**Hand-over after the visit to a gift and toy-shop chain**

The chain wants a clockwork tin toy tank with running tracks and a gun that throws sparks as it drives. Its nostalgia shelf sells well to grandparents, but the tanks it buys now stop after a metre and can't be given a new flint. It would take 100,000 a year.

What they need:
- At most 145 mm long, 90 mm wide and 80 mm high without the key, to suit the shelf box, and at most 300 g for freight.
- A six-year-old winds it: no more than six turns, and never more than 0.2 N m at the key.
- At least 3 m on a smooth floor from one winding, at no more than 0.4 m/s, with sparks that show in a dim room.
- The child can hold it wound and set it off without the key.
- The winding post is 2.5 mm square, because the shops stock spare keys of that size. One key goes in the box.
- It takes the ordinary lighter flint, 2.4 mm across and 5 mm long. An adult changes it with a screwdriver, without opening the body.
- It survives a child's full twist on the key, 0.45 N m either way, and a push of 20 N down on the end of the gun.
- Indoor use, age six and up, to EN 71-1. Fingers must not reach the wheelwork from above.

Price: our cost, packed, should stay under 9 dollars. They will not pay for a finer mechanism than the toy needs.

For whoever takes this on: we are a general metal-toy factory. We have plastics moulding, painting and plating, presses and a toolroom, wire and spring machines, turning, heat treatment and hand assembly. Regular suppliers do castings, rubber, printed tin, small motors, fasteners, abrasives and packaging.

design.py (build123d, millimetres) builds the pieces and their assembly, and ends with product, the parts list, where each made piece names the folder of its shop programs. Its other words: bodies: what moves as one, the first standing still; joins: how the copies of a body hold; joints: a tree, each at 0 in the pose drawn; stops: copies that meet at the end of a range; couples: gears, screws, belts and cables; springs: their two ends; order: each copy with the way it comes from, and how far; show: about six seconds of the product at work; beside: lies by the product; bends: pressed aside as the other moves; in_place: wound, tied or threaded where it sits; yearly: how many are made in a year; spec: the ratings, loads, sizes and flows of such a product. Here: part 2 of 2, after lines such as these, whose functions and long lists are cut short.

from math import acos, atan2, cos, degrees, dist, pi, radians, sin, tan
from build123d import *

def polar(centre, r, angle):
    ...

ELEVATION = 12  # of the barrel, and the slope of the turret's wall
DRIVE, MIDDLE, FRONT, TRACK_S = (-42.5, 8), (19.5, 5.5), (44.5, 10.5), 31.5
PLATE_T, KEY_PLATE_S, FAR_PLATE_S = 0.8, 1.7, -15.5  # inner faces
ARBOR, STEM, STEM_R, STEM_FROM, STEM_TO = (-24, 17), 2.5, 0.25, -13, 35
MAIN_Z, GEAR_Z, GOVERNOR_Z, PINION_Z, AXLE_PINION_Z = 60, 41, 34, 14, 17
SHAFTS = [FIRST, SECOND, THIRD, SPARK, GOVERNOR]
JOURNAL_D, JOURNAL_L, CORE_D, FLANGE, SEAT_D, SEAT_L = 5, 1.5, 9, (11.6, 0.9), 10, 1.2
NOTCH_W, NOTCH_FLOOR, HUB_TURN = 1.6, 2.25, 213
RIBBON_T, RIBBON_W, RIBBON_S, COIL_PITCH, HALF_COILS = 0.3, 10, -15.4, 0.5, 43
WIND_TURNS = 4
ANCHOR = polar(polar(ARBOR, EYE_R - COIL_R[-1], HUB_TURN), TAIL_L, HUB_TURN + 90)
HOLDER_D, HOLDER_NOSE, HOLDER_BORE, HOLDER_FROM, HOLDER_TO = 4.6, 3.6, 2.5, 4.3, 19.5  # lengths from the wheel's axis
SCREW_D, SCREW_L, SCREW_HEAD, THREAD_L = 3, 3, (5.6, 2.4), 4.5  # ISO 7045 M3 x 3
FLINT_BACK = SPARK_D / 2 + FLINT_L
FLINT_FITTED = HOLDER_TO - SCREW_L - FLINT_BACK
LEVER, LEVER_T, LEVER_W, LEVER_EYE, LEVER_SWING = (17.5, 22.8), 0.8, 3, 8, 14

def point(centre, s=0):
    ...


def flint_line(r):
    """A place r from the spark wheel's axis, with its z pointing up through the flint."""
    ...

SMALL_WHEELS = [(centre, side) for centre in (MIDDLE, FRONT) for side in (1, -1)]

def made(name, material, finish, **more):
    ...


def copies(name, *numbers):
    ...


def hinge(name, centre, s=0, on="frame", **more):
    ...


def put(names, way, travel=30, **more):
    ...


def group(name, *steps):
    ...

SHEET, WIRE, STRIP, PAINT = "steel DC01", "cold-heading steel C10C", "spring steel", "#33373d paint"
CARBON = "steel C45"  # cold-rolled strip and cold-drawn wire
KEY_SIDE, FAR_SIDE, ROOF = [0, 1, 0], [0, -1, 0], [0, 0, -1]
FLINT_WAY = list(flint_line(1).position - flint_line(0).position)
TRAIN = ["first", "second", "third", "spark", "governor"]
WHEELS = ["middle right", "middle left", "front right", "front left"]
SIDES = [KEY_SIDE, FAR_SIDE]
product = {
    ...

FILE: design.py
    "pieces": dict([
        made("Lower hull", SHEET, PAINT, set=True),
        made("Upper hull", SHEET, PAINT),
        made("Turret", SHEET, PAINT, set=True),
        made("Barrel", SHEET, PAINT, set=True),
        made("Drive axle", WIRE, "zinc steel", set=True),
        made("Big cup", SHEET, "nickel"),
        made("Spacer", SHEET, "blackened steel"),
        made("Long spacer", SHEET, "blackened steel"),
        made("Axle", WIRE, "zinc steel", set=True),
        made("Wheel hub", WIRE, "nickel", set=True),
        made("Small cup", SHEET, "nickel"),
        made("Track", "rubber NR", "black rubber"),
        made("Key plate", SHEET, "zinc steel", set=True),
        made("Far plate", SHEET, "zinc steel", set=True),
        made("Pillar", WIRE, "zinc steel", set=True),
        made("Stem", CARBON, "zinc steel"),
        made("Spring hub", "zinc", "zinc", set=True),
        made("Mainspring", STRIP, "blackened steel", flexible=True),
        made("Spring case", SHEET, "steel", set=True),
        made("Main gear", CARBON, "steel"),
        made("Ratchet", STRIP, "blackened steel", flexible=True),
        made("Shaft", WIRE, "steel"),
        made("Pinion", "brass C260", "brass", set=True),
        made("Gear", CARBON, "steel"),
        made("Axle pinion", "brass C360", "brass"),
        made("Governor gear", SHEET, "steel"),
        made("Governor pinion", "brass C360", "brass"),
        made("Governor weight", SHEET, "steel"),
        made("Flint holder", "brass C260", "brass", set=True,
             threads=[{"male": False, "d": SCREW_D, "pitch": 0.5, "from": [0, 0, HOLDER_TO], "to": [0, 0, HOLDER_TO - THREAD_L]}]),
        made("Flint spring", STRIP, "steel"),
        made("Stop lever", CARBON, "nickel"),
        made("Lever stud", WIRE, "zinc steel", set=True),
        made("Key", SHEET, "nickel"),
        ("Spark wheel", {"bought": "grinding wheel 7 x 4 x 2.2, F80", "material": "silicon carbide", "finish": "dark grey", "grams": 0.3}),
        ("Flint", {"bought": "lighter flint 2.4 x 5", "material": "ferrocerium", "finish": "dark grey", "grams": 0.15}),
        ("Flint screw", {"bought": "ISO7045 M3x3"}),
        ("Wave washer", {"bought": "DIN137 M3"}),
    ]),
    "bodies": {
        "frame": ["Lower hull-1"],
        "run": ["Main gear-1"],
        "wind": ["Stem-1", "Spring hub-1", "Ratchet-1"],
        **{name: [f"Shaft-{n}", f"Pinion-{n}", f"Gear-{n}"] for n, name in enumerate(TRAIN[:3], 1)},
        "spark": ["Shaft-4", "Governor pinion-2", "Spark wheel-1", "Governor gear-1"],
        "governor": ["Shaft-5", "Governor pinion-1", "Governor weight-1"],
        "drive": ["Drive axle-1", "Axle pinion-1", *copies("Big cup", 1, 2, 3, 4)],
        **{name: [f"Wheel hub-{n}", *copies("Small cup", 2 * n - 1, 2 * n)] for n, name in enumerate(WHEELS, 1)},
        "stop": ["Stop lever-1"],
    },
    "joins": [
        ["Lower hull-1", "Upper hull-1", "stake"], ["Turret-1", "Upper hull-1", "stake"],
        ["Barrel-1", "Turret-1", "stake"], ["Spring case-1", "Far plate-1", "stake"],
        *[[plate, "Lower hull-1", "stake"] for plate in ("Key plate-1", "Far plate-1")],
        *[[pillar, plate, "stake"] for pillar in copies("Pillar", 1, 2, 3) for plate in ("Key plate-1", "Far plate-1")],
        ["Spring hub-1", "Stem-1", "overmould"], ["Spring hub-1", "Ratchet-1", "stake"],
        *[[f"Shaft-{n}", f"Pinion-{n}", "press"] for n in (1, 2, 3)],
        *[[f"Pinion-{n}", f"Gear-{n}", how] for n in (1, 2, 3) for how in ("press", "stake")],
        ["Shaft-4", "Governor pinion-2", "press"], ["Shaft-4", "Governor gear-1", "press"], ["Shaft-4", "Spark wheel-1", "glue"],
        ["Shaft-5", "Governor pinion-1", "press"], ["Shaft-5", "Governor weight-1", "press"],
        *[["Drive axle-1", piece, "press"] for piece in ["Axle pinion-1", *copies("Big cup", 1, 2, 3, 4)]],
        *[["Drive axle-1", cup, "stake"] for cup in copies("Big cup", 1, 2, 3, 4)],
        *[[f"Wheel hub-{n}", cup, "stake"] for n in (1, 2, 3, 4) for cup in copies("Small cup", 2 * n - 1, 2 * n)],
        *[["Flint holder-1", "Key plate-1", how] for how in ("press", "stake")],
        ["Lever stud-1", "Far plate-1", "stake"],
    ],
    "joints": [
        hinge("run", ARBOR),
        hinge("wind", ARBOR, on="run", holds_by=["Ratchet-1", "Main gear-1"]),
        *[hinge(name, centre) for name, centre in zip(TRAIN, SHAFTS)],
        hinge("drive", DRIVE),
        *[hinge(name, centre, side * TRACK_S) for name, (centre, side) in zip(WHEELS, SMALL_WHEELS)],
        hinge("stop", LEVER, FAR_PLATE_S, range=[-LEVER_SWING, 0], holds_by=["Wave washer-1", "Stop lever-1"]),
    ],
    "stops": [{"joint": "stop", "at": angle, "between": ["Stop lever-1", "Upper hull-1"]} for angle in (-LEVER_SWING, 0)],
    "couples": [
        {"follows": "first", "drive": "run", "ratio": -MAIN_Z / PINION_Z, "between": ["Pinion-1", "Main gear-1"]},
        *[{"follows": TRAIN[n], "drive": TRAIN[n - 1], "ratio": -GEAR_Z / PINION_Z, "between": [pinion, f"Gear-{n}"]}
          for n, pinion in enumerate(["Pinion-2", "Pinion-3", "Governor pinion-2"], 1)],
        {"follows": "governor", "drive": "spark", "ratio": -GOVERNOR_Z / PINION_Z, "between": ["Governor pinion-1", "Governor gear-1"]},
        {"follows": "drive", "drive": "first", "ratio": -GEAR_Z / AXLE_PINION_Z, "between": ["Axle pinion-1", "Gear-1"]},
        *[{"follows": name, "drive": "drive", "between": [f"Small cup-{2 * k + 1}", f"Big cup-{k % 2 * 2 + 1}"], "belt": f"Track-{k % 2 + 1}"}
          for k, name in enumerate(WHEELS)],
    ],
    "springs": [
        {"copy": "Mainspring-1", "from": ["frame", point(ANCHOR, RIBBON_S + RIBBON_W / 2)],
         "to": ["wind", point(polar(ARBOR, CORE_D / 2, HUB_TURN), RIBBON_S + RIBBON_W / 2)]},
        {"copy": "Flint spring-1", "from": ["frame", list(flint_line(FLINT_BACK).position)],
         "to": ["frame", list(flint_line(FLINT_BACK + FLINT_FITTED).position)]},
    ],
    "bends": [["Ratchet-1", "Main gear-1"]],
    "order": [
        # The spring is coiled into its case and lies there let down, with no torque on the hub, until the motor is first wound
        group("spring", "Spring case-1", put("Mainspring-1", FAR_SIDE)),
        # The hub is cast round the stem, not slid on
        group("arbor", "Stem-1", put("Spring hub-1", FAR_SIDE), put("Main gear-1", KEY_SIDE, 50), put("Ratchet-1", KEY_SIDE, 50),
              put("@spring", FAR_SIDE)),
        *[group(f"wheel {n}", f"Pinion-{n}", put(f"Gear-{n}", KEY_SIDE), put(f"Shaft-{n}", FAR_SIDE)) for n in (1, 2, 3)],
        group("spark wheel", "Shaft-4", put("Governor gear-1", FAR_SIDE), put("Spark wheel-1", KEY_SIDE), put("Governor pinion-2", KEY_SIDE)),
        group("governor", "Shaft-5", put("Governor pinion-1", KEY_SIDE), put("Governor weight-1", FAR_SIDE)),
        group("drive axle", "Drive axle-1", put("Axle pinion-1", KEY_SIDE, 50)),
        group("key plate", "Key plate-1", put("Flint holder-1", FLINT_WAY)),
        group("lever", "Lever stud-1", put("Wave washer-1", FAR_SIDE), put("Stop lever-1", FAR_SIDE)),
        group("motor", "Far plate-1", put("@lever", KEY_SIDE), put(copies("Pillar", 1, 2, 3), KEY_SIDE), put("@arbor", KEY_SIDE),
              put("@drive axle", KEY_SIDE, 60), *[put(f"@wheel {n}", KEY_SIDE) for n in (1, 2)], put("@governor", KEY_SIDE), put("@spark wheel", KEY_SIDE),
              put("@wheel 3", KEY_SIDE), put("@key plate", KEY_SIDE, 50),
              *[put(piece, FLINT_WAY) for piece in ("Flint-1", "Flint spring-1", "Flint screw-1")]),
        *[group(name, f"Wheel hub-{n}", *[put(cup, SIDES[1 - n % 2]) for cup in copies("Small cup", 2 * n - 1, 2 * n)]) for n, name in enumerate(WHEELS, 1)],
        group("turret", "Turret-1", put("Barrel-1", [cos(radians(ELEVATION)), 0, -sin(radians(ELEVATION))])),
        group("top", "Upper hull-1", put("@turret", ROOF)),
        {"put": ["Lower hull-1"]},
        put("@motor", ROOF, 50),
        *[put(piece, SIDES[k], 40) for k, spacer in enumerate(("Long spacer-1", "Spacer-1"))
          for piece in (spacer, *copies("Big cup", 2 * k + 1, 2 * k + 2))],
        put(copies("Axle", 1, 2), KEY_SIDE, 80),
        *[put(f"@{name}", SIDES[k % 2]) for k, name in enumerate(WHEELS)],
        *[{"put": [track], "in_place": "threaded"} for track in copies("Track", 1, 2)],  # stretched over the flanges, before the hem narrows the way
        put("@top", ROOF, 50),
        put("Key-1", [1, 0, 0], 60),
    ],
    "beside": ["Key-1"],
    "spec": {"size": [130, 80, 70], "grams": 260,
             "loads": [{"joint": "wind", "newton_metres": 0.45},  # a child's full twist; the spring itself gives 0.19
                       {"on": "Barrel-1", "newtons": 20, "way": [0, 0, 1]}]},

    "show": [
        {"move": {"stop": -LEVER_SWING}, "seconds": 0.5},
        {"move": {"wind": 360 * WIND_TURNS}, "seconds": 2},
        {"move": {"stop": 0}, "seconds": 0.5},
        {"move": {"run": -360 * WIND_TURNS}, "seconds": 4, "steady": True},
    ],
}
